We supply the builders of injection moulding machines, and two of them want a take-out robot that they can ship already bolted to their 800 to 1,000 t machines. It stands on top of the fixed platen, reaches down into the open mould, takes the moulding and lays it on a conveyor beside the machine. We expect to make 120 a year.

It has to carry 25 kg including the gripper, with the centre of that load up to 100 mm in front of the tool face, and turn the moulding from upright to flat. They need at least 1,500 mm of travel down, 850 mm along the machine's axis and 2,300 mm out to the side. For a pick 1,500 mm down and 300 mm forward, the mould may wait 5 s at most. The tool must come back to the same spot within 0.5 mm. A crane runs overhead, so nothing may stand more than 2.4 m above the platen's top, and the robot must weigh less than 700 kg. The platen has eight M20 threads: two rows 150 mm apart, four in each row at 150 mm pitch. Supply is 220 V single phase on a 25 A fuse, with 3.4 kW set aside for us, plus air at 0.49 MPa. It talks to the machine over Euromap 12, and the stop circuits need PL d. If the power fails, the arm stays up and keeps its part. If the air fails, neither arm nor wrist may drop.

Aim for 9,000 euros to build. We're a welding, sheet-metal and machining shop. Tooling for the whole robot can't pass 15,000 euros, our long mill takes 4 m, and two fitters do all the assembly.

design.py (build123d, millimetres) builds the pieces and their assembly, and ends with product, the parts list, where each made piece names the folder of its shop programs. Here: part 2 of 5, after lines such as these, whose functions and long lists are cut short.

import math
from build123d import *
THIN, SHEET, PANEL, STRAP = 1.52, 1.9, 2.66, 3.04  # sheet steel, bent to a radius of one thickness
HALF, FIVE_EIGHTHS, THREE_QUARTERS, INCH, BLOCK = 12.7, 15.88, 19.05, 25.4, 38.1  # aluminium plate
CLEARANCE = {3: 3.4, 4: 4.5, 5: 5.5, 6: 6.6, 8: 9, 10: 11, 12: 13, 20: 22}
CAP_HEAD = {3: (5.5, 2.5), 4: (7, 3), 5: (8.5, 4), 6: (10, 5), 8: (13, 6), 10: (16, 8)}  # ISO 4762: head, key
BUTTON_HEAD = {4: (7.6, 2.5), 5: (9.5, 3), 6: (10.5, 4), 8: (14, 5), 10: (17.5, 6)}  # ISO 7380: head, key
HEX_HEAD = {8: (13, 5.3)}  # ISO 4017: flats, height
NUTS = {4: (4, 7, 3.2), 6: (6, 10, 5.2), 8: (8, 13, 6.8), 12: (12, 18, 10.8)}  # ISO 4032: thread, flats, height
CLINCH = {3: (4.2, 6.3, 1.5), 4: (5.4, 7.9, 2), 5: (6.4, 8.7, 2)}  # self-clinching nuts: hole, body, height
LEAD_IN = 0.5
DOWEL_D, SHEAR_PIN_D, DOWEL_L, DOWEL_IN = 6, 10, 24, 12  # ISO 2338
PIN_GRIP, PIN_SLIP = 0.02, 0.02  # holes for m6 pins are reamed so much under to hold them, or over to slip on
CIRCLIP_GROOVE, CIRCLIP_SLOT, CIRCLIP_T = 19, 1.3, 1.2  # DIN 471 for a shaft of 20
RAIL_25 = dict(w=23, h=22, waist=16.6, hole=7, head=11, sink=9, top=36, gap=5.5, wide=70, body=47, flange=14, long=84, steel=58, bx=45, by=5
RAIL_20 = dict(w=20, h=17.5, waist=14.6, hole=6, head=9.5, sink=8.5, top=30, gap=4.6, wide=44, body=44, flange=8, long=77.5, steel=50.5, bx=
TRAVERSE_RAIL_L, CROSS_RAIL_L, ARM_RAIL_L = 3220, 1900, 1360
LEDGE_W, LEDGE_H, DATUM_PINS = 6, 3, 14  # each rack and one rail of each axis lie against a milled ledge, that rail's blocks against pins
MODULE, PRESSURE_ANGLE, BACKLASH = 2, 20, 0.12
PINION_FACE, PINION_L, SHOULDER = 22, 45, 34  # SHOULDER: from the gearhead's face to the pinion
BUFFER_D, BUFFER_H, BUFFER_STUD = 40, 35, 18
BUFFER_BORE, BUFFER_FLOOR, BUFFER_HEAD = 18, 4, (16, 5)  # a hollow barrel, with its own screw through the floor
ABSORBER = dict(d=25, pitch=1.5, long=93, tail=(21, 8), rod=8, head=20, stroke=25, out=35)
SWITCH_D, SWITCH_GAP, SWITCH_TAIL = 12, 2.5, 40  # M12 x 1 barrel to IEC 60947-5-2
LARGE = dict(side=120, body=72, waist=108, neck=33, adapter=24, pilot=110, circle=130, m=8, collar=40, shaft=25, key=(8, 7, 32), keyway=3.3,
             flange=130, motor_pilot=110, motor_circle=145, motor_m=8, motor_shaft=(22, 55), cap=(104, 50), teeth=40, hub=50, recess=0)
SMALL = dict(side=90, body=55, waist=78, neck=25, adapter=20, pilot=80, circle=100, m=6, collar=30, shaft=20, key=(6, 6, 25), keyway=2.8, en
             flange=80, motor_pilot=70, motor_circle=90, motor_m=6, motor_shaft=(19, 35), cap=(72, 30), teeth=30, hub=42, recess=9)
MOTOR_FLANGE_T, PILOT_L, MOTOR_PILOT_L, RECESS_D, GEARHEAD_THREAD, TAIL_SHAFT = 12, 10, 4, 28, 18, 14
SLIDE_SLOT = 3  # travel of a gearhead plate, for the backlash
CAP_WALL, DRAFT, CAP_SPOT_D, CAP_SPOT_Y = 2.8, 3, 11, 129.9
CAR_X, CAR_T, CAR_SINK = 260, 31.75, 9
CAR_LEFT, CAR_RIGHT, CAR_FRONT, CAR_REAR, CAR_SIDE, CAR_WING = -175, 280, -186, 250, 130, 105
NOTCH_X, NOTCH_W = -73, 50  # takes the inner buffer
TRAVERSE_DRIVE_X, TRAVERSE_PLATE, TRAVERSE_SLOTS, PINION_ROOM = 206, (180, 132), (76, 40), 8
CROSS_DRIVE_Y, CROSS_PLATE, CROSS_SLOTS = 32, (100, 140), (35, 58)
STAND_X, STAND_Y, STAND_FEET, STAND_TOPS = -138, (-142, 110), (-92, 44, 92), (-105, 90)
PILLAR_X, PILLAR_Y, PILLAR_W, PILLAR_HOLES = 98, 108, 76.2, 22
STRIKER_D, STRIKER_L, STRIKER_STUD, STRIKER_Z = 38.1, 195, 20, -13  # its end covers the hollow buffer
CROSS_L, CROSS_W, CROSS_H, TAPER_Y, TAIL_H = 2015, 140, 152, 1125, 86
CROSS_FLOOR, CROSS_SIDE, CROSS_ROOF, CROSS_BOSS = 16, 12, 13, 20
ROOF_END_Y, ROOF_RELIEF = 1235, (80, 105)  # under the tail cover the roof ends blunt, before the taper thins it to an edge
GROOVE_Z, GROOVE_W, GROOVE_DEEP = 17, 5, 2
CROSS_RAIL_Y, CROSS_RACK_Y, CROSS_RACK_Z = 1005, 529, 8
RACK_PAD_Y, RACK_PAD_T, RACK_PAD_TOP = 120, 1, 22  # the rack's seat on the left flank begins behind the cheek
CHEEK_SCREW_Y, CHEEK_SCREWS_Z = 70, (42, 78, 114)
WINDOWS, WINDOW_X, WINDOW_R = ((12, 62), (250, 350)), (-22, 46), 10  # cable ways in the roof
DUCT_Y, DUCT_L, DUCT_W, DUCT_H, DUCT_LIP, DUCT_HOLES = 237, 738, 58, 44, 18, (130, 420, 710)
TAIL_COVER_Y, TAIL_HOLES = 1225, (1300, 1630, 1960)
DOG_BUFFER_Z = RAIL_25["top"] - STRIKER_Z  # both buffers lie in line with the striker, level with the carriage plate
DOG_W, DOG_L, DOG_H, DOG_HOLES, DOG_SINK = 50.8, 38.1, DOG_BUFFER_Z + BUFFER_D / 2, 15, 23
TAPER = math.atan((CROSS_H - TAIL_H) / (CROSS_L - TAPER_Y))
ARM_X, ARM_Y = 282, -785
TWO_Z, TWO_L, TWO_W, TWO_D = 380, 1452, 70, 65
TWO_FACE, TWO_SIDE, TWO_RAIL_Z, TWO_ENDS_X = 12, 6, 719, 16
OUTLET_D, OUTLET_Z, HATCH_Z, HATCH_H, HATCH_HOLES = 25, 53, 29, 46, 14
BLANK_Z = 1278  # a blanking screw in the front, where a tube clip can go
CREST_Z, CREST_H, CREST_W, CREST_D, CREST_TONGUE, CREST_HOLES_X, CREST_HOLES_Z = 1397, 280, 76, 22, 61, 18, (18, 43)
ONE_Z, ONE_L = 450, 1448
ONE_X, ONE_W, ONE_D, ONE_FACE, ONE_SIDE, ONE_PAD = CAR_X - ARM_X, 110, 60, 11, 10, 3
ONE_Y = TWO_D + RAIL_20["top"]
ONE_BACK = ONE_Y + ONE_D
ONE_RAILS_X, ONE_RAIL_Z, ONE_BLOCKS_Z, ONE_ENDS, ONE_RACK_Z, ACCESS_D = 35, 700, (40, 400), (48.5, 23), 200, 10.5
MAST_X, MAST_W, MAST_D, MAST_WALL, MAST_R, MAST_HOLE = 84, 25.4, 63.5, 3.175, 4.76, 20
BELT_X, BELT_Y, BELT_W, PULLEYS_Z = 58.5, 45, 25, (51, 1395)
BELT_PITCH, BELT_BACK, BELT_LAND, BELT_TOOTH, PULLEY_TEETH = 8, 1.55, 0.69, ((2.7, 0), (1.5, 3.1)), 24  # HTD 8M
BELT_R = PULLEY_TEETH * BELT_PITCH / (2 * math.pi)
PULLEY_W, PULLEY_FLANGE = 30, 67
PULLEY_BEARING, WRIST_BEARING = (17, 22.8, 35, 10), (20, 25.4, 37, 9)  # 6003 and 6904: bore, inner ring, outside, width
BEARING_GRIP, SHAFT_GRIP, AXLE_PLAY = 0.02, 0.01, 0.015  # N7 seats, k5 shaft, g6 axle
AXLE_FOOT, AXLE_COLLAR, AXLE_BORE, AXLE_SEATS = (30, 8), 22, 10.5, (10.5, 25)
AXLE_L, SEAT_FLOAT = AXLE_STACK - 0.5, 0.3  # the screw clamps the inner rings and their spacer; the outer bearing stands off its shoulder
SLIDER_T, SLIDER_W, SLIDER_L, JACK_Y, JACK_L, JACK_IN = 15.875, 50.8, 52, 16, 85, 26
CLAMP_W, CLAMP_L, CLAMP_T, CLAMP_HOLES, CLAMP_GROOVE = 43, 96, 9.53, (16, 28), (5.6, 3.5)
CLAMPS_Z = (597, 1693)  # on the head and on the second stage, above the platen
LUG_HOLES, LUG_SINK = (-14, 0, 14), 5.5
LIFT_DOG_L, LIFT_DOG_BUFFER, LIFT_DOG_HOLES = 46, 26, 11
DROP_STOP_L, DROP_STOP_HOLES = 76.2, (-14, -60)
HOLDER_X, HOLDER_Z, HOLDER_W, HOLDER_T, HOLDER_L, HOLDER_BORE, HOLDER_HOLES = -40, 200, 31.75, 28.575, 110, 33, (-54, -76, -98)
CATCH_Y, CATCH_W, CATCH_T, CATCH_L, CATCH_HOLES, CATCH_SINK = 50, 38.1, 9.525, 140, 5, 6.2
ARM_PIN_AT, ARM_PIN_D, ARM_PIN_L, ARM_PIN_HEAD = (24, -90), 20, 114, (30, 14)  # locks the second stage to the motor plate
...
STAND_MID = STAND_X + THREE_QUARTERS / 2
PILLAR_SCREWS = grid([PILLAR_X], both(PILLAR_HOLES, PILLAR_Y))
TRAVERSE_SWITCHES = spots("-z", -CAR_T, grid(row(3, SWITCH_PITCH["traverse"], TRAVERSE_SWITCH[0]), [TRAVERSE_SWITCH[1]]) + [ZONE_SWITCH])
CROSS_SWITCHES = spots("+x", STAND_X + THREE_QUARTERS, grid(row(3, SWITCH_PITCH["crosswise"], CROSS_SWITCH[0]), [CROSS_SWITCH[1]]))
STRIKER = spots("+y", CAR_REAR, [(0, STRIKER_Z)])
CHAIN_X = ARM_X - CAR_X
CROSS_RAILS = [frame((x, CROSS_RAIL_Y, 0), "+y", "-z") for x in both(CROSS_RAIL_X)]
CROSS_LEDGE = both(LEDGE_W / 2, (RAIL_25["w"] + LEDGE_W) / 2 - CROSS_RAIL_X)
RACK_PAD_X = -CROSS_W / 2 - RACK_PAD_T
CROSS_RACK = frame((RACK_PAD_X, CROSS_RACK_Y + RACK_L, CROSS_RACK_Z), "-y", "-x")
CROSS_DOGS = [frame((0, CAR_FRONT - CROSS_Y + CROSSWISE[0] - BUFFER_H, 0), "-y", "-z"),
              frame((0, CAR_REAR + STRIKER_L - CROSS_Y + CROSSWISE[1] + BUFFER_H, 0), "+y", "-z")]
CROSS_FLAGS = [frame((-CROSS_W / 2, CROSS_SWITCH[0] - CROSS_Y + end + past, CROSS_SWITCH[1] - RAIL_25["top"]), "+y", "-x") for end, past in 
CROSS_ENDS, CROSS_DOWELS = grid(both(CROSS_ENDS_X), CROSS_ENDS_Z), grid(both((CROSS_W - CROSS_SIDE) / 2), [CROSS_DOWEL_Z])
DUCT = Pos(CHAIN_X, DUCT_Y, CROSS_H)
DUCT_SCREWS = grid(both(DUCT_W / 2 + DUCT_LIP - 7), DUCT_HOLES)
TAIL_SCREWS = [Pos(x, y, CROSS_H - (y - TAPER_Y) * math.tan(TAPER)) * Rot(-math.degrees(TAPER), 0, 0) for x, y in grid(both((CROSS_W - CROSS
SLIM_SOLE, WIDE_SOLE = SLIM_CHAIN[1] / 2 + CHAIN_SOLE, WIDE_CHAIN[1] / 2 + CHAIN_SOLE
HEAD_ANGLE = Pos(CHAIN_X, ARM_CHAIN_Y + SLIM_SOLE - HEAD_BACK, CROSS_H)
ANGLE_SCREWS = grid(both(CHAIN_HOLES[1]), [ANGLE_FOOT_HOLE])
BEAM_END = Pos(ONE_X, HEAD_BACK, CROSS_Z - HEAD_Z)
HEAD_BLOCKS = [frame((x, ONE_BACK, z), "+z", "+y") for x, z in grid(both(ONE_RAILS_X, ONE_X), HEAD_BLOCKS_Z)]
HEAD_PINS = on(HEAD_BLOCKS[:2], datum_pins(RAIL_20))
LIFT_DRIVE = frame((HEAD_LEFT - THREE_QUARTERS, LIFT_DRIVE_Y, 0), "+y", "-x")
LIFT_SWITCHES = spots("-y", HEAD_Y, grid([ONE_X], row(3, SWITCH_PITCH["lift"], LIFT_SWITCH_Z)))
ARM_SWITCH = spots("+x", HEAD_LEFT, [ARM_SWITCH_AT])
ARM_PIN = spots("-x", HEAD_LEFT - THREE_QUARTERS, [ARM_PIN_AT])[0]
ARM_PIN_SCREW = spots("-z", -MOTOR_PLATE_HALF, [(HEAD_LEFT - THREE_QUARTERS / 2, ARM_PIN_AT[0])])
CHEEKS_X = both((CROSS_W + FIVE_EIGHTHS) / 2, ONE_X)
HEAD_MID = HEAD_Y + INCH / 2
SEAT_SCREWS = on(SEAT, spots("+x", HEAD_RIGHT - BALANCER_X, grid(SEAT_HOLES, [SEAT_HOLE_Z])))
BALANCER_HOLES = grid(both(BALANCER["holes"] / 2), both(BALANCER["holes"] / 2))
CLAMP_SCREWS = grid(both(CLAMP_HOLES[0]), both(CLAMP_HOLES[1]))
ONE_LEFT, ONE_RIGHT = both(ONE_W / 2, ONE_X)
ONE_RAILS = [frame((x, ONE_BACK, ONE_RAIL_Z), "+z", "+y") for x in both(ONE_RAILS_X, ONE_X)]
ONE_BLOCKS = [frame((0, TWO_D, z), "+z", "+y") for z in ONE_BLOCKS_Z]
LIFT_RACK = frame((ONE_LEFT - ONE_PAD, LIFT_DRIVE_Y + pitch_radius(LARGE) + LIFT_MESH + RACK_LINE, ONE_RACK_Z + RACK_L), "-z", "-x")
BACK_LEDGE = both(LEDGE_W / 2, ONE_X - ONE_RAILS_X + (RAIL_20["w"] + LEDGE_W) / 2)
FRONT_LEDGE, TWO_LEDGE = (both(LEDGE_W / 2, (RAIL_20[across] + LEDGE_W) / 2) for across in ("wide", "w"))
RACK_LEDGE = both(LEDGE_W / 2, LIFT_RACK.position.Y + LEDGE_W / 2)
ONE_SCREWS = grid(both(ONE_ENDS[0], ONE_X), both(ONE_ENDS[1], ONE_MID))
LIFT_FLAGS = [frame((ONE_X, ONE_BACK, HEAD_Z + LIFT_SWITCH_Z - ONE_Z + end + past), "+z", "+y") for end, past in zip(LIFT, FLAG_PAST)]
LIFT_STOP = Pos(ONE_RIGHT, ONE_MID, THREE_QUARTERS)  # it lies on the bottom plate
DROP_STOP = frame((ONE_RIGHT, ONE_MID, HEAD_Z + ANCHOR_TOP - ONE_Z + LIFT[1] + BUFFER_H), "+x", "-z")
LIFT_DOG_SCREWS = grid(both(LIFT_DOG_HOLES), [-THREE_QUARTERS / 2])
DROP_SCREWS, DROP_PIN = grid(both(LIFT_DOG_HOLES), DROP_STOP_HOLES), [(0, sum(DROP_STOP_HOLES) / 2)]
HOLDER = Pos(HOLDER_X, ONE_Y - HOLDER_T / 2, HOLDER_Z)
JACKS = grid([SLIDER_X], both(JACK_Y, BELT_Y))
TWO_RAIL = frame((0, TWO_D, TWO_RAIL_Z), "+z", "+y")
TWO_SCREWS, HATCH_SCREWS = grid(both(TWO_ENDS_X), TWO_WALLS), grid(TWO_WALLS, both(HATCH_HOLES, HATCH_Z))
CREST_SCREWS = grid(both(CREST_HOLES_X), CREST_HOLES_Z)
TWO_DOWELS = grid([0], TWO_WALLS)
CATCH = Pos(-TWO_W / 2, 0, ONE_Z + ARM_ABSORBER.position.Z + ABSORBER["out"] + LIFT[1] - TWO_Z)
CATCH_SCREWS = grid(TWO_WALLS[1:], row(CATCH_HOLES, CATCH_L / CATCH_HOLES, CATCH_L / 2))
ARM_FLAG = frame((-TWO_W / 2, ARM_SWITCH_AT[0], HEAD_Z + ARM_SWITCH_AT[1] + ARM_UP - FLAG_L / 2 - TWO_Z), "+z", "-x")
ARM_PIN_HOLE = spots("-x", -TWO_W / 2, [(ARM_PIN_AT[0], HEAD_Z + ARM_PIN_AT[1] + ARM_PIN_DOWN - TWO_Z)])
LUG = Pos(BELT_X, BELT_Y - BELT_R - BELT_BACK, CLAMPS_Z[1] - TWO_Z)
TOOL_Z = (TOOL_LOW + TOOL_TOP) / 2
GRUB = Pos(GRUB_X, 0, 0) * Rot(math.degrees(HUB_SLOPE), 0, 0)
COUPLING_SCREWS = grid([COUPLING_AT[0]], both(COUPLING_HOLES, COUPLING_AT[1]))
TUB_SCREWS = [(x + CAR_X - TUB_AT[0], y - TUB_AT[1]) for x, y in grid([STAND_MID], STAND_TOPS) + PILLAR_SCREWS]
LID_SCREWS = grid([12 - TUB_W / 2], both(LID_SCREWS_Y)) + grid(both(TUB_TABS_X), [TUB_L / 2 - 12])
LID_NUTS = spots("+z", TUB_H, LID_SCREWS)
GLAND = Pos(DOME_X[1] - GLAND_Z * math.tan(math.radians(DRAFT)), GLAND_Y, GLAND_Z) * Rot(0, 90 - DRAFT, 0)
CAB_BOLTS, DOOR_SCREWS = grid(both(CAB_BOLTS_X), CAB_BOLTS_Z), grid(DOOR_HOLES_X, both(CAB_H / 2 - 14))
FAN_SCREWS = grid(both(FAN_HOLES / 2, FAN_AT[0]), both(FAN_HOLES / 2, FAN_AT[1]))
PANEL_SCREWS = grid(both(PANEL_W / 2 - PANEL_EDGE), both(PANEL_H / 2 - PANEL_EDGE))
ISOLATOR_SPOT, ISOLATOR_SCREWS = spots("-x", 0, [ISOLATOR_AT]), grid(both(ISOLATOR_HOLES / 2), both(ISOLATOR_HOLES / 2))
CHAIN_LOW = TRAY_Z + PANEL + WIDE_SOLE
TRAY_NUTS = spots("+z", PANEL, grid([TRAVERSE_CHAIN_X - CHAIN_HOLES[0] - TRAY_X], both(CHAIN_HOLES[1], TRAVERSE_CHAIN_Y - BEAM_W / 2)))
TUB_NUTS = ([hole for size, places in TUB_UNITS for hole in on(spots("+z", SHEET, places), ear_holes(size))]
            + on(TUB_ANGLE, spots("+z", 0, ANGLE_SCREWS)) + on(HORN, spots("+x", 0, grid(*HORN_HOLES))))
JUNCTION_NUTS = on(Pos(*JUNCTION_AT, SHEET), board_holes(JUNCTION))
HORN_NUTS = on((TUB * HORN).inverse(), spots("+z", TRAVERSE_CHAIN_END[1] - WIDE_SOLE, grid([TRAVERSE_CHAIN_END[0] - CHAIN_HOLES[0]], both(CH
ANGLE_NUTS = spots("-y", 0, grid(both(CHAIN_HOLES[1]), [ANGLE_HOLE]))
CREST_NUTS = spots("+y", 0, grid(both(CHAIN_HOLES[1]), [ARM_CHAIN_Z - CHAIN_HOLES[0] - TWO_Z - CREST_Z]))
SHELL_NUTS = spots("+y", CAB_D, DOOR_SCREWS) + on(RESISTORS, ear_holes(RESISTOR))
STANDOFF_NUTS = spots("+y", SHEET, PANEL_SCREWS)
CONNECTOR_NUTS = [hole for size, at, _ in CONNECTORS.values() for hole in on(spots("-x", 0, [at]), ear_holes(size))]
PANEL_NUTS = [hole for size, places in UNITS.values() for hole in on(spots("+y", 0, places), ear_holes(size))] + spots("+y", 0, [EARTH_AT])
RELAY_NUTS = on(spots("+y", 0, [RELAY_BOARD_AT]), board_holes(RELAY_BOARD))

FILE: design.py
def make_chain_tray():
    with BuildPart() as tray:
        with BuildSketch(Plane.YZ):
            add(folded([(0, TRAY_WALLS[0]), (0, 0), (TRAY_W, 0), (TRAY_W, TRAY_WALLS[1])], PANEL))
        extrude(amount=TRAY_L)
        clear(spots("+y", PANEL, TRAY_SCREWS), 6, PANEL)
        clinch(TRAY_NUTS, 5, PANEL)
    return tray.part


# ======================================================================== Carriage

def slot_holes(slots, level):
    return spots("+z", level, grid(both(slots[0]), both(slots[1])))


def make_carriage_plate():
    with BuildPart() as plate:
        with BuildSketch():
            add(outline((CAR_LEFT, CAR_FRONT, 6), (CAR_WING, CAR_FRONT, 12), (CAR_WING + 50, -CAR_SIDE, 12), (CAR_RIGHT, -CAR_SIDE, 6),
                        (CAR_RIGHT, CAR_SIDE, 6), (CAR_WING + 50, CAR_SIDE, 12), (CAR_WING, CAR_REAR, 12), (-CAR_WING, CAR_REAR, 12),
                        (CAR_LEFT, CAR_SIDE + 20, 12), (CAR_LEFT, NOTCH_W / 2), (NOTCH_X, NOTCH_W / 2, 10), (NOTCH_X, -NOTCH_W / 2, 10), (CAR_LEFT, -NOTCH_W / 2)))
            with Locations((TRAVERSE_DRIVE_X, 0)):
                Circle(pitch_radius(LARGE) + PINION_ROOM, mode=Mode.SUBTRACT)
        extrude(amount=-CAR_T)
        clear(on(TRAVERSE_BLOCKS + CROSS_BLOCKS, block_holes(RAIL_25, CAR_T)), 8, CAR_T, CAR_SINK)
        clear(spots("-z", -CAR_T, grid([STAND_MID], STAND_FEET)), 8, CAR_T, CAR_SINK)
        clear(spots("-z", -CAR_T, PILLAR_SCREWS), 6, CAR_T, CAR_SINK)
        tap(on(TRAVERSE_DRIVE, slot_holes(TRAVERSE_SLOTS, -HALF)), 8, 20)
        tap_through(TRAVERSE_SWITCHES, SWITCH_D, CAR_T)
        pin_holes(CARRIAGE_PINS, -PIN_GRIP)
        tap(STRIKER, 10, STRIKER_STUD + 3)
    return plate.part


def gearhead_plate(size, plate, slots):
    """Carries a gearhead by its pilot and slides toward the rack to set the backlash."""
    with BuildPart() as part:
        with BuildSketch():
            RectangleRounded(*plate, 6)
            with Locations(*grid(both(slots[0]), both(slots[1]))):
                SlotCenterToCenter(SLIDE_SLOT, CLEARANCE[8], mode=Mode.SUBTRACT)
        extrude(amount=-HALF)
        seat([Pos()], size["pilot"], HALF)
        clear(spots("-z", -HALF, square(size["circle"])), size["m"], HALF, size["m"] + 0.5)
    return part.part


def make_traverse_gearhead_plate():
    return gearhead_plate(LARGE, TRAVERSE_PLATE, TRAVERSE_SLOTS)


def make_crosswise_gearhead_plate():
    return gearhead_plate(SMALL, CROSS_PLATE, CROSS_SLOTS)


def gear(teeth):
    """An involute spur gear with a tooth on +x."""
    pitch = teeth * MODULE / 2
    base, tip, root = pitch * math.cos(math.radians(PRESSURE_ANGLE)), pitch + MODULE, pitch - 1.25 * MODULE
    involute = lambda r: math.tan(math.acos(min(base / r, 1))) - math.acos(min(base / r, 1))
    half = lambda r: (math.pi * MODULE / 2 - BACKLASH) / (2 * pitch) + involute(pitch) - involute(r)
    polar = lambda r, a: (r * math.cos(a), r * math.sin(a))
    radii, step = [root + (tip - root) * k / 5 for k in range(6)], 2 * math.pi / teeth
    with BuildSketch() as wheel:
        with BuildLine():
            for a in (k * step for k in range(teeth)):
                Spline(*[polar(r, a - half(r)) for r in radii])
                ThreePointArc(polar(tip, a - half(tip)), polar(tip, a), polar(tip, a + half(tip)))
                Spline(*[polar(r, a + half(r)) for r in radii[::-1]])
                ThreePointArc(polar(root, a + half(root)), polar(root, a + step / 2), polar(root, a + step - half(root)))
        make_face()
    return wheel.sketch


def pinion(size):
    with BuildPart() as part:
        extrude(gear(size["teeth"]), PINION_FACE)
        rod(size["hub"], PINION_FACE, PINION_L)
        rod(size["shaft"], 0, PINION_L, Mode.SUBTRACT)
        if size["recess"]:
            rod(RECESS_D, 0, size["recess"], Mode.SUBTRACT)  # for the end washer
        rims = part.edges().filter_by(GeomType.CIRCLE).filter_by(lambda e: e.is_closed).group_by(Axis.Z)
        chamfer(rims[0] + rims[-1], LEAD_IN)
        brick((0, size["shaft"] / 2 + size["keyway"]), both(size["key"][0] / 2), (0, PINION_L), Mode.SUBTRACT)  # DIN 6885
    return part.part


def make_large_pinion():
    return pinion(LARGE)


def make_small_pinion():
    return pinion(SMALL)


def make_motor_stand():
    here = Pos(-STAND_MID, 0, 0)
    with BuildPart() as stand:
        brick(both(THREE_QUARTERS / 2), STAND_Y, (0, STAND_H))
        drill([here * CROSS_DRIVE * Pos(0, 0, -HALF)], 2 * (pitch_radius(SMALL) + PINION_ROOM), THREE_QUARTERS)
        tap_through(on(here * CROSS_DRIVE, slot_holes(CROSS_SLOTS, -HALF)), 8, THREE_QUARTERS)
        tap_through(on(here, CROSS_SWITCHES), SWITCH_D, THREE_QUARTERS)
        tap(spots("-z", 0, grid([0], STAND_FEET)), 8, 20)
        tap(spots("+z", STAND_H, grid([0], STAND_TOPS)), 6, 16)
    return stand.part


def make_pillar():
    with BuildPart() as pillar:
        Box(HALF, PILLAR_W, STAND_H, align=LOW)
        tap(spots("-z", 0, grid([0], both(PILLAR_HOLES))) + spots("+z", STAND_H, grid([0], both(PILLAR_HOLES))), 6, 16)
    return pillar.part


def make_striker():
    with BuildPart() as striker:
        with BuildSketch():
            RegularPolygon(STRIKER_D / 2, 6, major_radius=False)
        extrude(amount=STRIKER_L)
        tap(spots("-z", 0, [(0, 0)]), 10, STRIKER_STUD + 3)
    return striker.part


def make_housing_tub():
    x, y, bend = TUB_W / 2, TUB_L / 2, 2 * SHEET
    with BuildPart() as tub:
        with BuildSketch(Plane.XZ):
            add(folded([(TUB_LIP - x, TUB_H), (-x, TUB_H), (-x, 0), (x, 0), (x, TUB_H)], SHEET))
        extrude(amount=y - bend, both=True)
        with BuildSketch(Plane.YZ):
            add(folded([(-y, TUB_H), (-y, 0), (y, 0), (y, TUB_H - bend - SHEET)], SHEET))
        extrude(amount=x - bend, both=True)
        with BuildSketch(*[Plane.YZ.offset(middle) for middle in both(TUB_TABS_X)]):
            add(folded([(y, TUB_H / 2), (y, TUB_H), (y - TUB_LIP, TUB_H)], SHEET))
        extrude(amount=TUB_TAB_W / 2, both=True)
        brick(both(TUB_TABS_X - TUB_TAB_W / 2 - 3), (y - SHEET, y), (TUB_H / 2, TUB_H))
        brick(both(x), (-y, SHEET - y), (bend + SHEET, TUB_H))  # the end walls close the corners
        brick(both(x), (y - SHEET, y), (bend + SHEET, TUB_H - bend - SHEET))
        with BuildSketch(Plane.YZ.offset(x)):
            with Locations((TRAVERSE_CHAIN_Y - TUB_AT[1], TUB_INLET_Z)):
                RectangleRounded(*TUB_INLET)
        extrude(amount=-SHEET, mode=Mode.SUBTRACT)
        drill(spots("+x", x, [LAMP_AT]), LAMP_D + 0.5, SHEET)
        drill(spots("+z", SHEET, GROMMETS), GROMMET_D, SHEET)
        clear(spots("+z", SHEET, TUB_SCREWS), 6, SHEET)
        clinch(TUB_NUTS + LID_NUTS, 4, SHEET)
        clinch(JUNCTION_NUTS, 3, SHEET)
    return tub.part


def dome(wall):
    """The lid's dome as a solid, less a wall all round."""
    with BuildPart() as body:
        with BuildSketch():
            with Locations((sum(DOME_X) / 2, sum(DOME_Y) / 2)):
                RectangleRounded(DOME_X[1] - DOME_X[0] - 2 * wall, DOME_Y[1] - DOME_Y[0] - 2 * wall, DOME_R + 5 - wall)
        extrude(amount=DOME_H - wall, taper=DRAFT)
        fillet(body.edges().group_by(Axis.Z)[-1], DOME_R - wall)
    return body.part


def lid_notch():
    """Here the leads leave for the crosswise chain."""
    with BuildSketch() as notch:
        with Locations((ARM_X - TUB_AT[0], TUB_L / 2)):
            RectangleRounded(LID_NOTCH_W, 2 * (TUB_L / 2 - DOME_Y[1] + 16), 8)
    return notch.sketch


def make_housing_lid():
    with BuildPart() as lid:
        add(dome(0))
        Box(TUB_W, TUB_L, LID_WALL, align=LOW)
        add(dome(LID_WALL), mode=Mode.SUBTRACT)
        extrude(lid_notch(), LID_NOTCH_H, mode=Mode.SUBTRACT)
        clear(spots("+z", LID_WALL, LID_SCREWS), 4, LID_WALL)
        drill([GLAND * Pos(0, 0, 1)], GLAND_D + 0.5, LID_WALL + 2)
    return lid.part


def make_chain_horn():
    shelf = TRAVERSE_CHAIN_END[1] - WIDE_SOLE - TUB_AT[2]
    with BuildPart() as horn:
        with BuildSketch(Plane.XY.offset(6)):
            add(folded([(0, HORN_EAR), (0, 0), (HORN_L, 0)], STRAP))
        extrude(amount=HORN_TOP - 6)
        with BuildSketch(Plane.YZ.offset(HORN_L)):
            add(folded([(-HORN_SHELF, shelf - STRAP), (STRAP, shelf - STRAP), (STRAP, HORN_TOP)], STRAP))
        extrude(amount=14 - HORN_L)
        clear(spots("+x", STRAP, grid(*HORN_HOLES)), 4, STRAP)
        clinch(HORN_NUTS, 5, STRAP)
    return horn.part


def make_chain_angle():
    with BuildPart() as angle:
        with BuildSketch(Plane.YZ):
            add(folded([(0, ANGLE_LEG), (0, 0), (ANGLE_FOOT, 0)], STRAP))
        extrude(amount=ANGLE_W / 2, both=True)
        clear(spots("+z", STRAP, ANGLE_SCREWS), 4, STRAP)
        clinch(ANGLE_NUTS, 5, STRAP)
    return angle.part


# ======================================================================== Crosswise beam

def octagon(xs, ys, corner):
    (x0, x1), (y0, y1) = xs, ys
    return [(x0 + corner, y0), (x1 - corner, y0), (x1, y0 + corner), (x1, y1 - corner), (x1 - corner, y1), (x0 + corner, y1), (x0, y1 - corner), (x0, y0 + corner)]


def cross_section():
    """Outline and void of the extrusion: screw bosses in the corners, a groove along the right flank."""
    outer, x, (low, high) = octagon(both(CROSS_W / 2), (0, CROSS_H), 1), CROSS_W / 2, both(GROOVE_W / 2, GROOVE_Z)
    outer[3:3] = [(x, low), (x - GROOVE_DEEP, low), (x - GROOVE_DEEP, high), (x, high)]
    return outer, octagon(both(x - CROSS_SIDE), (CROSS_FLOOR, CROSS_H - CROSS_ROOF), CROSS_BOSS)


def roof_relief():
    with BuildSketch() as relief:
        with Locations((0, ROOF_END_Y + ROOF_RELIEF[1] / 2)):
            RectangleRounded(*ROOF_RELIEF, WINDOW_R)
    return Pos(0, 0, CROSS_H) * relief.sketch


def make_crosswise_beam():
    outer, void = cross_section()
    with BuildPart() as beam:
        with BuildSketch(Plane.XZ):
            Polygon(*outer, align=None)
            Polygon(*void, align=None, mode=Mode.SUBTRACT)
        extrude(amount=-CROSS_L)
        brick(CROSS_LEDGE, (0, CROSS_L), (-LEDGE_H, 0))
        brick((RACK_PAD_X, -CROSS_W / 2), (RACK_PAD_Y, CROSS_L), (CROSS_RACK_Z, RACK_PAD_TOP))
        brick((RACK_PAD_X - LEDGE_H, -CROSS_W / 2), (RACK_PAD_Y, CROSS_L), (CROSS_RACK_Z - LEDGE_W, CROSS_RACK_Z))
        with BuildSketch(Plane.YZ):
            Polygon((TAPER_Y, CROSS_H), (CROSS_L, TAIL_H), (CROSS_L, CROSS_H), align=None)
        extrude(amount=CROSS_W, both=True, mode=Mode.SUBTRACT)
        with BuildSketch(Plane.XY.offset(CROSS_H)):
            for y0, y1 in WINDOWS:
                with Locations((sum(WINDOW_X) / 2, (y0 + y1) / 2)):
                    RectangleRounded(WINDOW_X[1] - WINDOW_X[0], y1 - y0, WINDOW_R)
        extrude(amount=-CROSS_ROOF - CROSS_BOSS, mode=Mode.SUBTRACT)
        extrude(roof_relief(), -CROSS_ROOF - CROSS_BOSS, mode=Mode.SUBTRACT)
        tap(on(CROSS_RAILS, rail_holes(CROSS_RAIL_L)) + on(CROSS_RACK, rack_holes()), 6, 14)
        tap(spots("-y", 0, CROSS_ENDS), 10, 28)
        pin_holes(spots("-y", 0, CROSS_DOWELS), -PIN_GRIP)
        tap_through(spots("+x", CROSS_W / 2, grid([CHEEK_SCREW_Y], CHEEK_SCREWS_Z)) + spots("-x", -CROSS_W / 2, grid([CHEEK_SCREW_Y], CHEEK_SCREWS_Z)), 8, CROSS_SIDE)
        tap_through(on(CROSS_DOGS, spots("+z", 0, grid([DOG_L / 2], both(DOG_HOLES)))), 8, CROSS_FLOOR)
        tap_through(on(CROSS_FLAGS, flag_holes()), 4, CROSS_SIDE)
        tap_through(spots("+z", CROSS_H, grid(both(CHAIN_HOLES[1], CHAIN_X), [CROSS_CHAIN_Y - CHAIN_HOLES[0]])), 5, CROSS_ROOF)
        tap_through(on(HEAD_ANGLE, spots("+z", 0, ANGLE_SCREWS)) + on(DUCT, spots("+z", 0, DUCT_SCREWS[:3])), 4, CROSS_ROOF)
        tap(on(DUCT, spots("+z", 0, DUCT_SCREWS[3:])) + TAIL_SCREWS, 4, 10)
    return beam.part


def make_tail_cover():
    here = Pos(0, -CROSS_L, 0)
    with BuildPart() as cover:
        with BuildSketch(Plane.YZ):
            add(folded([(TAIL_COVER_Y - CROSS_L, TAIL_H + (CROSS_L - TAIL_COVER_Y) * math.tan(TAPER)), (2, TAIL_H - 2 * math.tan(TAPER)), (2, 0)], THIN))
        extrude(amount=CROSS_W / 2, both=True)
        clear(on(here, on(TAIL_SCREWS, Pos(0, 0, THIN))), 4, THIN)
    return cover.part


def make_cable_duct():
    x = DUCT_W / 2 - THIN
    with BuildPart() as duct:
        with BuildSketch(Plane.XZ):
            add(folded([(-DUCT_W / 2 - DUCT_LIP, 0), (-x, 0), (-x, DUCT_H), (x, DUCT_H), (x, 0), (DUCT_W / 2 + DUCT_LIP, 0)], THIN))
        extrude(amount=-DUCT_L)
        clear(spots("+z", THIN, DUCT_SCREWS), 4, THIN)
    return duct.part


def make_crosswise_stop():
    with BuildPart() as stop:
        brick((0, DOG_L), both(DOG_W / 2), (0, DOG_H))
        clear(spots("+z", DOG_H, grid([DOG_L / 2], both(DOG_HOLES))), 8, DOG_H, DOG_SINK)
        tap(spots("-x", 0, [(0, DOG_BUFFER_Z)]), 8, BUFFER_STUD + 2)
    return stop.part


# ======================================================================== Head

def make_head_plate():
    with BuildPart() as plate:
        with BuildSketch(Plane.XZ.offset(-HEAD_BACK)):
            add(outline((HEAD_LEFT, HEAD_LOW), (HEAD_RIGHT, HEAD_LOW), (HEAD_RIGHT, HEAD_STEP[1]), (HEAD_STEP[0] - 4, HEAD_STEP[1], 10), (HEAD_STEP[0] - 4, HEAD_TOP, 6),
                        (ONE_LEFT - 8, HEAD_TOP, 6), (HEAD_LEFT, MOTOR_PLATE_HALF)))
        extrude(amount=INCH)
        clear(on(HEAD_BLOCKS, block_holes(RAIL_20, INCH)), 5, INCH, HEAD_SINK)
        clear(spots("+y", HEAD_BACK, grid([BELT_X], ANCHOR_SCREWS_Z)), 8, INCH, CAR_SINK)
        clear(on(BEAM_END, spots("-y", -INCH, CROSS_ENDS)), 10, INCH, BEAM_SINK)
        clear(spots("-y", HEAD_Y, grid(CHEEKS_X, CHEEK_ENDS_Z)), 8, INCH, CAR_SINK)
        seat(on(BEAM_END, spots("+y", 0, CROSS_DOWELS)), DOWEL_D + PIN_SLIP, INCH)
        tap_through(LIFT_SWITCHES, SWITCH_D, INCH)
        tap(spots("-x", HEAD_LEFT, grid([HEAD_MID], MOTOR_PLATE_SCREWS)), 8, 18)
        pin_holes(spots("-x", HEAD_LEFT, grid([HEAD_MID], MOTOR_PLATE_DOWELS)) + HEAD_PINS, -PIN_GRIP)
        tap(SEAT_SCREWS[2:], 8, 20)
        tap(spots("+z", HEAD_STEP[1], grid(BAND_HOLES, [HEAD_MID])), 6, 14)
    return plate.part


def make_cheek():
    beam = CROSS_Z - HEAD_Z
    with BuildPart() as cheek:
        with BuildSketch(Plane.YZ):
            add(outline((0, CHEEK_LOW), (CHEEK_TOE, CHEEK_LOW, 12), (CHEEK_L, beam - 30, 120), (CHEEK_L - 4, beam + CROSS_H, 20), (0, beam + CROSS_H)))
        extrude(amount=FIVE_EIGHTHS / 2, both=True)
        clear(spots("+x", FIVE_EIGHTHS / 2, [(CHEEK_SCREW_Y, beam + z) for z in CHEEK_SCREWS_Z]), 8, FIVE_EIGHTHS)
        tap(spots("-y", 0, grid([0], CHEEK_ENDS_Z)), 8, 21)
    return cheek.part


def dowel_slot(lead_in=0):
    with BuildSketch(Plane.ZY) as slot:
        with Locations((MOTOR_PLATE_DOWELS[0], HEAD_MID)):
            SlotCenterToCenter(DOWEL_SLOT, DOWEL_D + PIN_SLIP + 2 * lead_in)
    return slot.sketch


def make_motor_plate():
    here = Pos(-HEAD_LEFT, 0, 0)
    with BuildPart() as plate:
        with BuildSketch(Plane.YZ):
            add(outline((MOTOR_PLATE_HEEL, HEAD_LOW + 8, 4), (HEAD_BACK, HEAD_LOW + 8), (HEAD_BACK, MOTOR_PLATE_HALF), (MOTOR_PLATE_FRONT, MOTOR_PLATE_HALF),
                        (MOTOR_PLATE_FRONT, -MOTOR_PLATE_HALF), (MOTOR_PLATE_HEEL, -MOTOR_PLATE_HALF, 12)))
        extrude(amount=-THREE_QUARTERS)
        seat([here * LIFT_DRIVE], LARGE["pilot"], THREE_QUARTERS)
        clear(on(here * LIFT_DRIVE, spots("-z", -THREE_QUARTERS, square(LARGE["circle"]))), 8, THREE_QUARTERS, LARGE["m"] + 0.5)
        clear(spots("-x", -THREE_QUARTERS, grid([HEAD_MID], MOTOR_PLATE_SCREWS)), 8, THREE_QUARTERS)
        seat(spots("+x", 0, [(HEAD_MID, MOTOR_PLATE_DOWELS[1])]), DOWEL_D + PIN_SLIP, THREE_QUARTERS)
        extrude(dowel_slot(), DOWEL_SLOT_DEEP, mode=Mode.SUBTRACT)
        extrude(dowel_slot(LEAD_IN), LEAD_IN, taper=45, mode=Mode.SUBTRACT)
        tap(spots("-y", MOTOR_PLATE_FRONT, grid([-THREE_QUARTERS / 2], both(HOOD_HOLES))), 4, 10)
        tap_through(on(here, ARM_SWITCH), SWITCH_D, THREE_QUARTERS)
        seat([here * ARM_PIN], ARM_PIN_D + PIN_PLAY, THREE_QUARTERS)
        tap_through(on(here, ARM_PIN_SCREW), 6, MOTOR_PLATE_HALF + ARM_PIN_AT[1])
    return plate.part


def make_arm_pin():
    """Keeps the raised arm up while someone works under it."""
    with BuildPart() as pin:
        rod(ARM_PIN_D, -ARM_PIN_L, 0)
        chamfer(pin.edges().sort_by(Axis.Z)[0], 2)
        rod(ARM_PIN_HEAD[0], 0, ARM_PIN_HEAD[1])
    return pin.part


def make_pinion_hood():
    with BuildPart() as hood:
        with BuildSketch(Plane.YZ.offset(HOOD_LEFT)):
            add(folded([(0, -MOTOR_PLATE_HALF), (0, HOOD_TOP), (HOOD_DEEP, HOOD_TOP)], THIN))
        extrude(amount=HOOD_RIGHT - HOOD_LEFT)
        brick((HOOD_LEFT, HEAD_LEFT - THREE_QUARTERS), (-THIN, 0), (-MOTOR_PLATE_HALF, HOOD_SILL), Mode.SUBTRACT)
        clear(spots("-y", -THIN, grid([HEAD_LEFT - THREE_QUARTERS / 2], both(HOOD_HOLES))), 4, THIN)
    return hood.part

def make_belt_anchor():
    nose = BELT_Y + BELT_R + BELT_BACK
    with BuildPart() as anchor:
        with BuildSketch(Plane.YZ):
            add(outline((ANCHOR_HEEL, HEAD_LOW), (HEAD_Y, HEAD_LOW), (HEAD_Y, ANCHOR_TOP), (nose, ANCHOR_TOP), (nose, ANCHOR_NOSE)))
        extrude(amount=CLAMP_W / 2, both=True)
        tap(spots("+y", HEAD_Y, grid([0], ANCHOR_SCREWS_Z)), 8, 21)
        tap(on(Pos(-BELT_X, 0, 0), SEAT_SCREWS[:2]), 8, 20)
        tap(on(Pos(0, 0, CLAMPS_Z[0] - HEAD_Z), spots("-y", nose, CLAMP_SCREWS)), 5, 11)
    return anchor.part


def make_belt_clamp():
    with BuildPart() as clamp:
        Box(CLAMP_W, CLAMP_L, CLAMP_T, align=LOW)
        with GridLocations(0, BELT_PITCH, 1, CLAMP_L // BELT_PITCH):
            Box(CLAMP_W, *CLAMP_GROOVE, align=LOW, mode=Mode.SUBTRACT)  # takes the teeth of the HTD 8M belt
        clear(spots("+z", CLAMP_T, CLAMP_SCREWS), 5, CLAMP_T)
    return clamp.part


def make_balancer_seat():
    x = HEAD_RIGHT - BALANCER_X
    with BuildPart() as part:
        with BuildSketch(Plane.XZ):
            add(outline((x, -SEAT_H), (x + HALF, -SEAT_H), (x + HALF, -HALF), (x + SEAT_W, -HALF), (x + SEAT_W, 0), (x, 0)))
        extrude(amount=SEAT_L / 2, both=True)
        seat([Pos()], BALANCER["collar"], HALF)
        clear(spots("+z", 0, BALANCER_HOLES), 6, HALF)
        clear(spots("-x", x, grid(SEAT_HOLES, [SEAT_HOLE_Z])), 8, HALF)
    return part.part


def make_balancer_band():
    half = (BALANCER["barrel"] + BAND_PLAY) / 2
    rim, root, back = half + BAND_RIM, BAND_HOLES[0] - 8 - BALANCER_X, HEAD_BACK - BALANCER_Y
    with BuildPart() as band:
        with BuildSketch():
            add(outline((root, half), (half, half, 5), (half, -half, 5), (-half, -half, 2), (-half, -rim, 2), (rim, -rim, 14), (rim, rim, 14), (0, back, 14), (root, back)))
        extrude(amount=HALF)
        clear(spots("+z", HALF, [(x - BALANCER_X, HEAD_MID - BALANCER_Y) for x in BAND_HOLES]), 6, HALF)
    return band.part


# ======================================================================== Telescope

def first_section():
    """Outline and void of the extrusion; its left wall is thicker, for the rack."""
    return (octagon((ONE_LEFT - ONE_PAD, ONE_RIGHT), (ONE_Y, ONE_BACK), 1),
            octagon((ONE_LEFT + ONE_SIDE, ONE_RIGHT - ONE_SIDE), (ONE_Y + ONE_FACE, ONE_BACK - ONE_FACE), 2))


def make_first_stage():
    outer, void = first_section()
    with BuildPart() as stage:
        with BuildSketch():
            Polygon(*outer, align=None)
            Polygon(*void, align=None, mode=Mode.SUBTRACT)
        extrude(amount=ONE_L)
        brick(BACK_LEDGE, (ONE_BACK, ONE_BACK + LEDGE_H), (0, ONE_L))
        brick(FRONT_LEDGE, (ONE_Y - LEDGE_H, ONE_Y), (0, ONE_L))
        brick((ONE_LEFT - ONE_PAD - LEDGE_H, ONE_LEFT), RACK_LEDGE, (0, ONE_L))
        tap_through(on(ONE_RAILS, rail_holes(ARM_RAIL_L)), 5, ONE_FACE)
        tap_through(on(LIFT_RACK, rack_holes()), 6, ONE_SIDE + ONE_PAD)
        tap_through(on(LIFT_FLAGS, flag_holes()), 4, ONE_FACE)
        tap_through(on(LIFT_STOP, spots("+x", 0, LIFT_DOG_SCREWS)), 6, ONE_SIDE)
        tap_through(on(DROP_STOP, spots("+x", 0, DROP_SCREWS)), 8, ONE_SIDE)
        seat(on(DROP_STOP, spots("+x", 0, DROP_PIN)), SHEAR_PIN_D + PIN_SLIP, ONE_SIDE)
        tap_through(on(HOLDER, spots("-y", HOLDER_T / 2, grid([0], HOLDER_HOLES))), 8, ONE_FACE)
        clear(on(ONE_BLOCKS, block_holes(RAIL_20, ONE_FACE)), 5, ONE_FACE)
        drill(on(ONE_BLOCKS, block_holes(RAIL_20, ONE_D)), ACCESS_D, ONE_FACE)  # the driver's way to the block screws
        tap(spots("-z", 0, ONE_SCREWS) + spots("+z", ONE_L, ONE_SCREWS), 6, 20)
    return stage.part


def make_belt_mast():
    with BuildPart() as mast:
        with BuildSketch():
            RectangleRounded(MAST_W, MAST_D, MAST_R)
            RectangleRounded(MAST_W - 2 * MAST_WALL, MAST_D - 2 * MAST_WALL, MAST_R - MAST_WALL, mode=Mode.SUBTRACT)
        extrude(amount=ONE_L)
        drill(spots("-x", -MAST_W / 2, grid([0], PULLEYS_Z)), MAST_HOLE, MAST_WALL)  # wide, so that the upper axle can shift to tension the belt
    return mast.part


def stage_plate(*rear):
    """Ties the mast to one end of the first stage; rear gives its corners behind the mast."""
    near, (front, back) = BELT_X - PULLEY_W / 2, both(MAST_D / 2, BELT_Y)
    with BuildPart() as plate:
        with BuildSketch():
            add(outline((ONE_LEFT - ONE_PAD, ONE_Y), (near, ONE_Y, 10), (near, front, 4), (MAST_X + MAST_W, front), (MAST_X + MAST_W, back + 6, 12), *rear, (ONE_LEFT - ONE_PAD, ONE_BACK)))
        extrude(amount=HALF)
        clear(spots("+z", HALF, ONE_SCREWS + JACKS), 6, HALF)
    return plate.part


def make_top_plate():
    return stage_plate((ONE_RIGHT + 6, ONE_BACK, 12))


def make_bottom_plate():
    with BuildPart() as plate:
        add(stage_plate((BALANCER_X + 34, BALANCER_Y + 28, 20), (ONE_RIGHT + 6, ONE_BACK, 12)))
        clear(spots("+z", HALF, [(BALANCER_X, BALANCER_Y)]), 12, HALF)
    return plate.part


def make_slider():
    with BuildPart() as slider:
        Box(SLIDER_T, SLIDER_W, SLIDER_L)
        tap_through(spots("-x", -SLIDER_T / 2, [(0, 0)]), 10, SLIDER_T)
        tap(spots("+z", SLIDER_L / 2, grid([0], both(JACK_Y))), 6, JACK_IN)
    return slider.part


def axle_profile(stock=0):
    """(diameter, z) along the outside, from the free end to the foot, with that stock on the journal."""
    d, (foot, foot_l) = PULLEY_BEARING[0] - AXLE_PLAY, AXLE_FOOT
    return [(d - 2 * LEAD_IN, AXLE_L), (d + 2 * stock, AXLE_L - LEAD_IN - stock), (d + 2 * stock, AXLE_SEATS[0]),
            (AXLE_COLLAR, AXLE_SEATS[0]), (AXLE_COLLAR, foot_l), (foot, foot_l), (foot, 0)]


def make_pulley_axle():
    with BuildPart() as axle:
        with BuildSketch(Plane.XZ):
            Polygon((AXLE_BORE / 2, 0), *[(d / 2, z) for d, z in axle_profile()[::-1]], (AXLE_BORE / 2, AXLE_L), align=None)
        revolve()
    return axle.part


def make_lift_stop():
    with BuildPart() as stop:
        brick((0, LIFT_DOG_L), both(BLOCK / 2), (-THREE_QUARTERS, 0))
        clear(spots("+x", LIFT_DOG_L, LIFT_DOG_SCREWS), 6, LIFT_DOG_L)
        tap_through([Pos(LIFT_DOG_BUFFER, 0, 0)], 8, THREE_QUARTERS)
    return stop.part


def make_drop_stop():
    with BuildPart() as stop:
        brick((0, LIFT_DOG_L), both(BLOCK / 2), (-DROP_STOP_L, 0))
        clear(spots("+x", LIFT_DOG_L, DROP_SCREWS), 8, LIFT_DOG_L)
        pin_holes(spots("-x", 0, DROP_PIN), -PIN_GRIP, SHEAR_PIN_D)
        tap([Pos(LIFT_DOG_BUFFER, 0, 0)], 8, BUFFER_STUD + 2)
    return stop.part


def make_absorber_holder():
    with BuildPart() as holder:
        Box(HOLDER_W, HOLDER_T, HOLDER_L, align=HIGH)
        drill([Pos()], ABSORBER["d"], HOLDER_BORE - 3 * ABSORBER["pitch"])
        drill([Pos()], ABSORBER["d"] - ABSORBER["pitch"], HOLDER_BORE)
        clear(spots("-y", -HOLDER_T / 2, grid([0], HOLDER_HOLES)), 8, HOLDER_T, CAR_SINK)
    return holder.part


def make_catch():
    """Ends the second stage's travel on the shock absorber, and catches it there if the belt parts."""
    with BuildPart() as catch:
        brick((-CATCH_T, 0), (CATCH_Y, CATCH_Y + CATCH_W), (0, CATCH_L))
        clear(spots("-x", -CATCH_T, CATCH_SCREWS), 6, CATCH_T, CATCH_SINK)
    return catch.part


def second_section():
    return octagon(both(TWO_W / 2), (0, TWO_D), 1), octagon(both(TWO_W / 2 - TWO_SIDE), (TWO_FACE, TWO_D - TWO_FACE), 2)


def make_second_stage():
    outer, void = second_section()
    with BuildPart() as stage:
        with BuildSketch():
            Polygon(*outer, align=None)
            Polygon(*void, align=None, mode=Mode.SUBTRACT)
        extrude(amount=TWO_L)
        brick(TWO_LEDGE, (TWO_D, TWO_D + LEDGE_H), (0, TWO_L))
        tap_through(on(TWO_RAIL, rail_holes(ARM_RAIL_L)), 5, TWO_FACE)
        tap_through(on(Pos(0, 0, CREST_Z), spots("-y", 0, CREST_SCREWS)), 6, TWO_FACE)
        tap_through(spots("-y", 0, [(0, BLANK_Z)]), 4, TWO_FACE)
        drill(spots("-y", 0, [(0, OUTLET_Z)]), OUTLET_D, TWO_FACE)
        drill(spots("+x", TWO_W / 2, [(TWO_D / 2, HATCH_Z)]), OUTLET_D, TWO_SIDE)  # to guide the tubes to the outlet
        tap(spots("+x", TWO_W / 2, HATCH_SCREWS), 4, 10)
        tap(on(LUG, spots("+x", TWO_W / 2 - BELT_X, grid([-HALF / 2], LUG_HOLES))), 5, 13)
        tap(on(CATCH, spots("-x", 0, CATCH_SCREWS)), 6, 15)
        tap_through(on(ARM_FLAG, flag_holes()), 4, TWO_SIDE)
        drill(ARM_PIN_HOLE, ARM_PIN_D + 1, TWO_SIDE)
        tap(spots("-z", 0, TWO_SCREWS), 6, 17)
        pin_holes(spots("-z", 0, TWO_DOWELS), PIN_SLIP)
    return stage.part


def make_belt_lug():
    width = BELT_X + CLAMP_W / 2 - TWO_W / 2
    with BuildPart() as lug:
        brick((CLAMP_W / 2 - width, CLAMP_W / 2), (-HALF, 0), both(CLAMP_L / 2))
        tap_through(spots("+y", 0, CLAMP_SCREWS), 5, HALF)
        clear(spots("+x", CLAMP_W / 2, grid([-HALF / 2], LUG_HOLES)), 5, width, LUG_SINK)
    return lug.part


def make_hatch():
    with BuildPart() as hatch:
        with BuildSketch(Plane.YZ):
            with Locations((TWO_D / 2, HATCH_Z)):
                RectangleRounded(TWO_D, HATCH_H, 3)
        extrude(amount=THIN)
        clear(spots("+x", THIN, HATCH_SCREWS), 4, THIN)
    return hatch.part


def make_chain_crest():
    x = CREST_W / 2
    with BuildPart() as crest:
        with BuildSketch(Plane.XY.offset(CREST_TONGUE)):
            add(folded([(-x, CREST_D - STRAP), (-x, -STRAP), (x, -STRAP), (x, CREST_D - STRAP)], STRAP))
        extrude(amount=CREST_H - CREST_TONGUE)
        brick(both(x - 3 * STRAP), (-STRAP, 0), (0, CREST_TONGUE))
        clear(spots("-y", -STRAP, CREST_SCREWS), 6, STRAP)
        clinch(CREST_NUTS, 5, STRAP)
    return crest.part


# ======================================================================== Wrist

def make_wrist_block():
    with BuildPart() as block:
        brick(both(WRIST_INSIDE / 2), (WRIST_FRONT, WRIST_REAR), (-BLOCK, 0))
        clear(on(Pos(0, -WRIST_Y, 0), spots("-z", -BLOCK, TWO_SCREWS)), 6, BLOCK, WRIST_SINK)
        pin_holes(on(Pos(0, -WRIST_Y, 0), spots("+z", 0, TWO_DOWELS)), -PIN_GRIP)
        for way, x in zip(("-x", "+x"), both(WRIST_INSIDE / 2)):
            tap(spots(way, x, grid(WRIST_SCREWS_Y, [WRIST_SCREW_Z - WRIST_TOP])), 8, 20)
            pin_holes(spots(way, x, grid(WRIST_DOWELS_Y, [WRIST_SCREW_Z - WRIST_TOP])), PIN_SLIP)
    return block.part


def wrist_side(out, *ear):
    """A side plate of the wrist; out is the way that its outer face looks, and ear gives more corners down its front edge."""
    x = WAY[out][0] * HALF / 2
    with BuildPart() as side:
        with BuildSketch(Plane.YZ):
            add(outline((WRIST_FRONT, WRIST_FRONT, -WRIST_FRONT), (WRIST_STEP[0] - 8, WRIST_FRONT, 6), (*WRIST_STEP, 10), (WRIST_REAR, WRIST_STEP[1], 14),
                        (WRIST_REAR, WRIST_TOP), (WRIST_FRONT, WRIST_TOP), *ear))
        extrude(amount=HALF / 2, both=True)
        drill(spots(out, x, [(0, 0)]), SEAT_LIP, HALF)
        seat(spots(out, x, [(0, 0)]), WRIST_BEARING[2] - BEARING_GRIP, WRIST_BEARING[3])
        clear(spots(out, x, grid(WRIST_SCREWS_Y, [WRIST_SCREW_Z])), 8, HALF)
        seat(spots(out, x, grid(WRIST_DOWELS_Y, [WRIST_SCREW_Z])), DOWEL_D - PIN_GRIP, HALF)
        seat(spots(out, x, [(CRANK, TRUNNION_Z)]), TRUNNION_D, HALF)
    return side.part


def make_left_wrist_plate():
    low, high = STOP_EAR_Z
    with BuildPart() as side:
        add(wrist_side("-x", (WRIST_FRONT, high, 6), (STOP_EAR_Y, high), (STOP_EAR_Y, low), (WRIST_FRONT, low, 6)))
        tap_through(spots("-x", -HALF / 2, COUPLING_SCREWS), 4, HALF)
        tap_through(spots("-z", low, [(0, FLIP_STOPS_Y[0])]), 8, high - low)
        tap(spots("-z", WRIST_STEP[1], [(0, FLIP_STOPS_Y[1])]), 8, 22)
    return side.part


def make_right_wrist_plate():
    with BuildPart() as side:
        add(wrist_side("+x"))
        drill(spots("+x", HALF / 2, [(CRANK + 3, TRUNNION_Z - z) for z in FLIP_CYLINDER["ports"]]), PORT_WINDOW, HALF)
    return side.part


def make_flip_block():
    toe, brow, heel = (TOOL_FACE, TOOL_LOW), (TOOL_FACE, TOOL_TOP), (TOOL_BACK, TOOL_LOW, TOOL_R)
    with BuildPart() as block:
        with BuildSketch(Plane.YZ):
            add(outline(toe, heel, (TOOL_BACK, TOOL_TOP), brow))
        extrude(amount=TOOL_W / 2, both=True)
        with BuildSketch(Plane.YZ):
            add(outline(toe, heel, *HUB_CORNERS[::-1], brow))
        extrude(amount=HUB_W / 2, both=True)
        brick(both(CRANK_SLOT / 2), (CRANK_SLOT_Y, WRIST_REAR), both(-TOOL_LOW), Mode.SUBTRACT)
        seat(spots("+x", HUB_W / 2, [(0, 0)]), WRIST_BEARING[0] + PIN_SLIP, HUB_W)
        seat(spots("+x", HUB_W / 2, [(CRANK, -CRANK)]), PIN_D - PIN_GRIP, HUB_W)
        tap_through([GRUB * Pos(0, 0, CRANK)], 6, CRANK)
        tap(spots("-y", TOOL_FACE, grid(both(TOOL_HOLES[0]), both(TOOL_HOLES[1], TOOL_Z))), 8, 16)
        seat(spots("-y", TOOL_FACE, grid(both(TOOL_DOWELS), [TOOL_Z])), DOWEL_D, DOWEL_IN)
    return block.part


def make_wrist_shaft():
    with BuildPart() as shaft:
        Cylinder((WRIST_BEARING[0] + SHAFT_GRIP) / 2, SHAFT_L)
        chamfer(shaft.edges().filter_by(GeomType.CIRCLE), LEAD_IN)
        for z in (WRIST_W / 2, -WRIST_W / 2 - CIRCLIP_SLOT):
            rod(WRIST_BEARING[0] + SHAFT_GRIP, z, z + CIRCLIP_SLOT, Mode.SUBTRACT)
            rod(CIRCLIP_GROOVE, z, z + CIRCLIP_SLOT)
    return shaft.part


def make_trunnion_pin():
    with BuildPart() as pin:
        Cylinder((TRUNNION_D - PIN_PLAY) / 2, WRIST_W)  # borne by both side plates; the cylinder's eye swings on it
        chamfer(pin.edges().filter_by(GeomType.CIRCLE), LEAD_IN)
        tap(spots("+z", WRIST_W / 2, [(0, 0)]) + spots("-z", -WRIST_W / 2, [(0, 0)]), 8, PIN_THREAD)
    return pin.part


# ======================================================================== Cabinet

def make_cabinet_shell():
    z = CAB_H / 2
    with BuildPart() as shell:
        with BuildSketch(Plane.YZ):
            add(folded([(CAB_D, z - CAB_LIP), (CAB_D, z), (0, z), (0, -z), (CAB_D, -z), (CAB_D, CAB_LIP - z)], SHEET))
        extrude(amount=CAB_W / 2 - SHEET, both=True)
        clear(spots("-y", 0, CAB_BOLTS), 8, SHEET)
        clinch(SHELL_NUTS, 4, SHEET)
        clinch(STANDOFF_NUTS, 5, SHEET)
    return shell.part


def cabinet_end(vents):
    with BuildPart() as end:
        with BuildSketch(Plane.YZ):
            with Locations((CAB_D / 2, 0)):
                RectangleRounded(CAB_D, CAB_H, 2 * SHEET)
            with Locations(vents):
                with GridLocations(0, VENT_PITCH, 1, 7):
                    SlotOverall(*VENT, mode=Mode.SUBTRACT)
        extrude(amount=SHEET)
    return end.part


def make_connector_wall():
    with BuildPart() as end:
        add(cabinet_end(FAN_AT))
        clear(spots("-x", 0, FAN_SCREWS + [WALL_EARTH_AT]) + on(ISOLATOR_SPOT, spots("+z", 0, ISOLATOR_SCREWS)), 4, SHEET)
        drill(ISOLATOR_SPOT, ISOLATOR_SHAFT + 1, SHEET)
        for _, at, cut_out in CONNECTORS.values():
            brick((0, SHEET), both(cut_out[0] / 2, at[0]), both(cut_out[1] / 2, at[1]), Mode.SUBTRACT)
        clinch(CONNECTOR_NUTS, 4, SHEET)
    return end.part


def make_cable_wall():
    with BuildPart() as end:
        add(cabinet_end((FAN_AT[0], -FAN_AT[1] / 2)))
        with BuildSketch(Plane.YZ):
            with Locations((TRAVERSE_CHAIN_Y - CAB_AT[1], CHAIN_LOW - CAB_AT[2])):
                RectangleRounded(*TUB_INLET)
        extrude(amount=SHEET, mode=Mode.SUBTRACT)
    return end.part


def make_cabinet_door():
    z = CAB_H / 2 + SHEET + 1
    with BuildPart() as door:
        with BuildSketch(Plane.YZ):
            add(folded([(SHEET - DOOR_RIM, -z), (SHEET, -z), (SHEET, z), (SHEET - DOOR_RIM, z)], SHEET))
        extrude(amount=CAB_W / 2, both=True)
        clear(spots("+y", SHEET, DOOR_SCREWS + [EARTH_AT]), 4, SHEET)
        drill(spots("+y", SHEET, [STOP_BUTTON_AT, RESET_BUTTON_AT]), LAMP_D + 0.5, SHEET)  # IEC 60947-5-1 panel hole
    return door.part


def make_mounting_panel():
    with BuildPart() as panel:
        with BuildSketch(Plane.XZ):
            RectangleRounded(PANEL_W, PANEL_H, 6)
        extrude(amount=PANEL)
        clear(spots("+y", 0, PANEL_SCREWS), 5, PANEL)
        clinch(PANEL_NUTS, 4, PANEL)
        clinch(RELAY_NUTS, 3, PANEL)
    return panel.part


def circuit_board(size):
    with BuildPart() as board:
        Box(*size, BOARD_T, align=LOW)
        drill(board_holes(size, BOARD_T), BOARD_HOLE, BOARD_T)
    return board.part


def make_relay_board():
    return circuit_board(RELAY_BOARD)


def make_junction_board():
    return circuit_board(JUNCTION)


# ======================================================================== Standard parts

def hexagon(across, z0, z1, mode=Mode.ADD):
    extrude(Pos(0, 0, z0) * outline(*[(across / math.sqrt(3) * math.cos(k * math.pi / 3), across / math.sqrt(3) * math.sin(k * math.pi / 3)) for k in range(6)]), z1 - z0, mode=mode)


def slab(side, corner, z0, z1):
    """A square with cut corners."""
    extrude(Pos(0, 0, z0) * outline(*octagon(both(side / 2), both(side / 2), corner)), z1 - z0)


def make_cap_screw(m, length):
    head, key = CAP_HEAD[m]
    with BuildPart() as screw:
        rod(m, -length, 0)
        rod(head, 0, m)
        hexagon(key, m / 2, m, Mode.SUBTRACT)
    return screw.part


def make_hexagon_screw(m, length):
    across, height = HEX_HEAD[m]
    with BuildPart() as screw:
        rod(m, -length, 0)
        hexagon(across, 0, height)
    return screw.part


def make_button_screw(m, length):
    (head, key), top = BUTTON_HEAD[m], 0.55 * m
    with BuildPart() as screw:
        with BuildSketch(Plane.XZ):
            with BuildLine():
                Polyline((0.65 * key, top), (0, top), (0, -length), (m / 2, -length), (m / 2, 0), (head / 2, 0), (head / 2, top / 6))
                RadiusArc((head / 2, top / 6), (0.65 * key, top), -0.6 * head)
            make_face()
        revolve()
        hexagon(key, top / 3, top, Mode.SUBTRACT)
    return screw.part


def countersink(m, mode):
    """The head of ISO 10642, under z = 0."""
    Cone(m / 2, 1.12 * m, 0.62 * m, align=HIGH, mode=mode)


def make_countersunk_screw(m, length):
    with BuildPart() as screw:
        rod(m, -length, 0)
        countersink(m, Mode.ADD)
        hexagon(BUTTON_HEAD[m][1], -0.45 * m, 0, Mode.SUBTRACT)
    return screw.part


def make_set_screw(m, length):
    with BuildPart() as screw:
        rod(m, -length, 0)
        hexagon(m / 2, -0.6 * m, 0, Mode.SUBTRACT)
    return screw.part


def make_pin(d, z0, z1):
    with BuildPart() as pin:
        rod(d, z0, z1)
        chamfer(pin.edges().filter_by(GeomType.CIRCLE), LEAD_IN)
    return pin.part


def make_nut(m, across, height):
    with BuildPart() as nut:
        hexagon(across, 0, height)
        rod(m, 0, height, Mode.SUBTRACT)
    return nut.part


def make_lock_nut():
    m, across, height = NUTS[4]
    with BuildPart() as nut:
        hexagon(across, 0, height)
        rod(6.1, height, 5)  # ISO 10511: the nylon ring
        rod(m, 0, 5, Mode.SUBTRACT)
    return nut.part


def make_clinch_nut(m):
    hole, body, height = CLINCH[m]
    with BuildPart() as nut:
        rod(hole, -0.9, 0)
        rod(body, 0, height)
        rod(m, -0.9, height, Mode.SUBTRACT)
    return nut.part


def make_ring(bore, outside, height):
    """A washer, a spacer or a ring of a bearing."""
    with BuildPart() as ring:
        rod(outside, 0, height)
        rod(bore, 0, height, Mode.SUBTRACT)
    return ring.part


def make_inner_ring(bearing):
    return make_ring(bearing[0], bearing[1], bearing[3])


def make_outer_ring(bearing):
    with BuildPart() as ring:
        add(make_ring(bearing[1] + 0.1, *bearing[2:]))
        for z in (0, bearing[3] - 0.3):
            rod(bearing[2] - 4, z, z + 0.3, Mode.SUBTRACT)  # the seals stand back
    return ring.part


def make_circlip():
    with BuildPart() as ring:
        with BuildSketch():
            with Locations((0, 0.5)):
                Circle(CIRCLIP_GROOVE / 2 + 2.1)
            with Locations(*grid(both(3.8), [-10.9])):
                Circle(2)
                Circle(1, mode=Mode.SUBTRACT)
            Circle(CIRCLIP_GROOVE / 2, mode=Mode.SUBTRACT)
            Rectangle(3.8, CIRCLIP_GROOVE, align=(Align.CENTER, Align.MAX), mode=Mode.SUBTRACT)
        extrude(amount=CIRCLIP_T)
    return ring.part


def make_key(size):
    width, height, length = size["key"]
    with BuildPart() as key:
        with BuildSketch():
            SlotOverall(length, width)
        extrude(amount=height)
    return key.part


def make_standoff(m, across, height, thread):
    with BuildPart() as standoff:
        hexagon(across, 0, height)
        rod(m, -thread, 0)
        rod(m, height - thread, height, Mode.SUBTRACT)
    return standoff.part


def make_buffer_stud():
    head, top = BUFFER_HEAD[0], BUFFER_FLOOR + BUFFER_HEAD[1]
    with BuildPart() as stud:
        rod(8, -BUFFER_STUD, BUFFER_FLOOR)
        rod(head, BUFFER_FLOOR, top)
        hexagon(5, top - 4, top, Mode.SUBTRACT)
    return stud.part
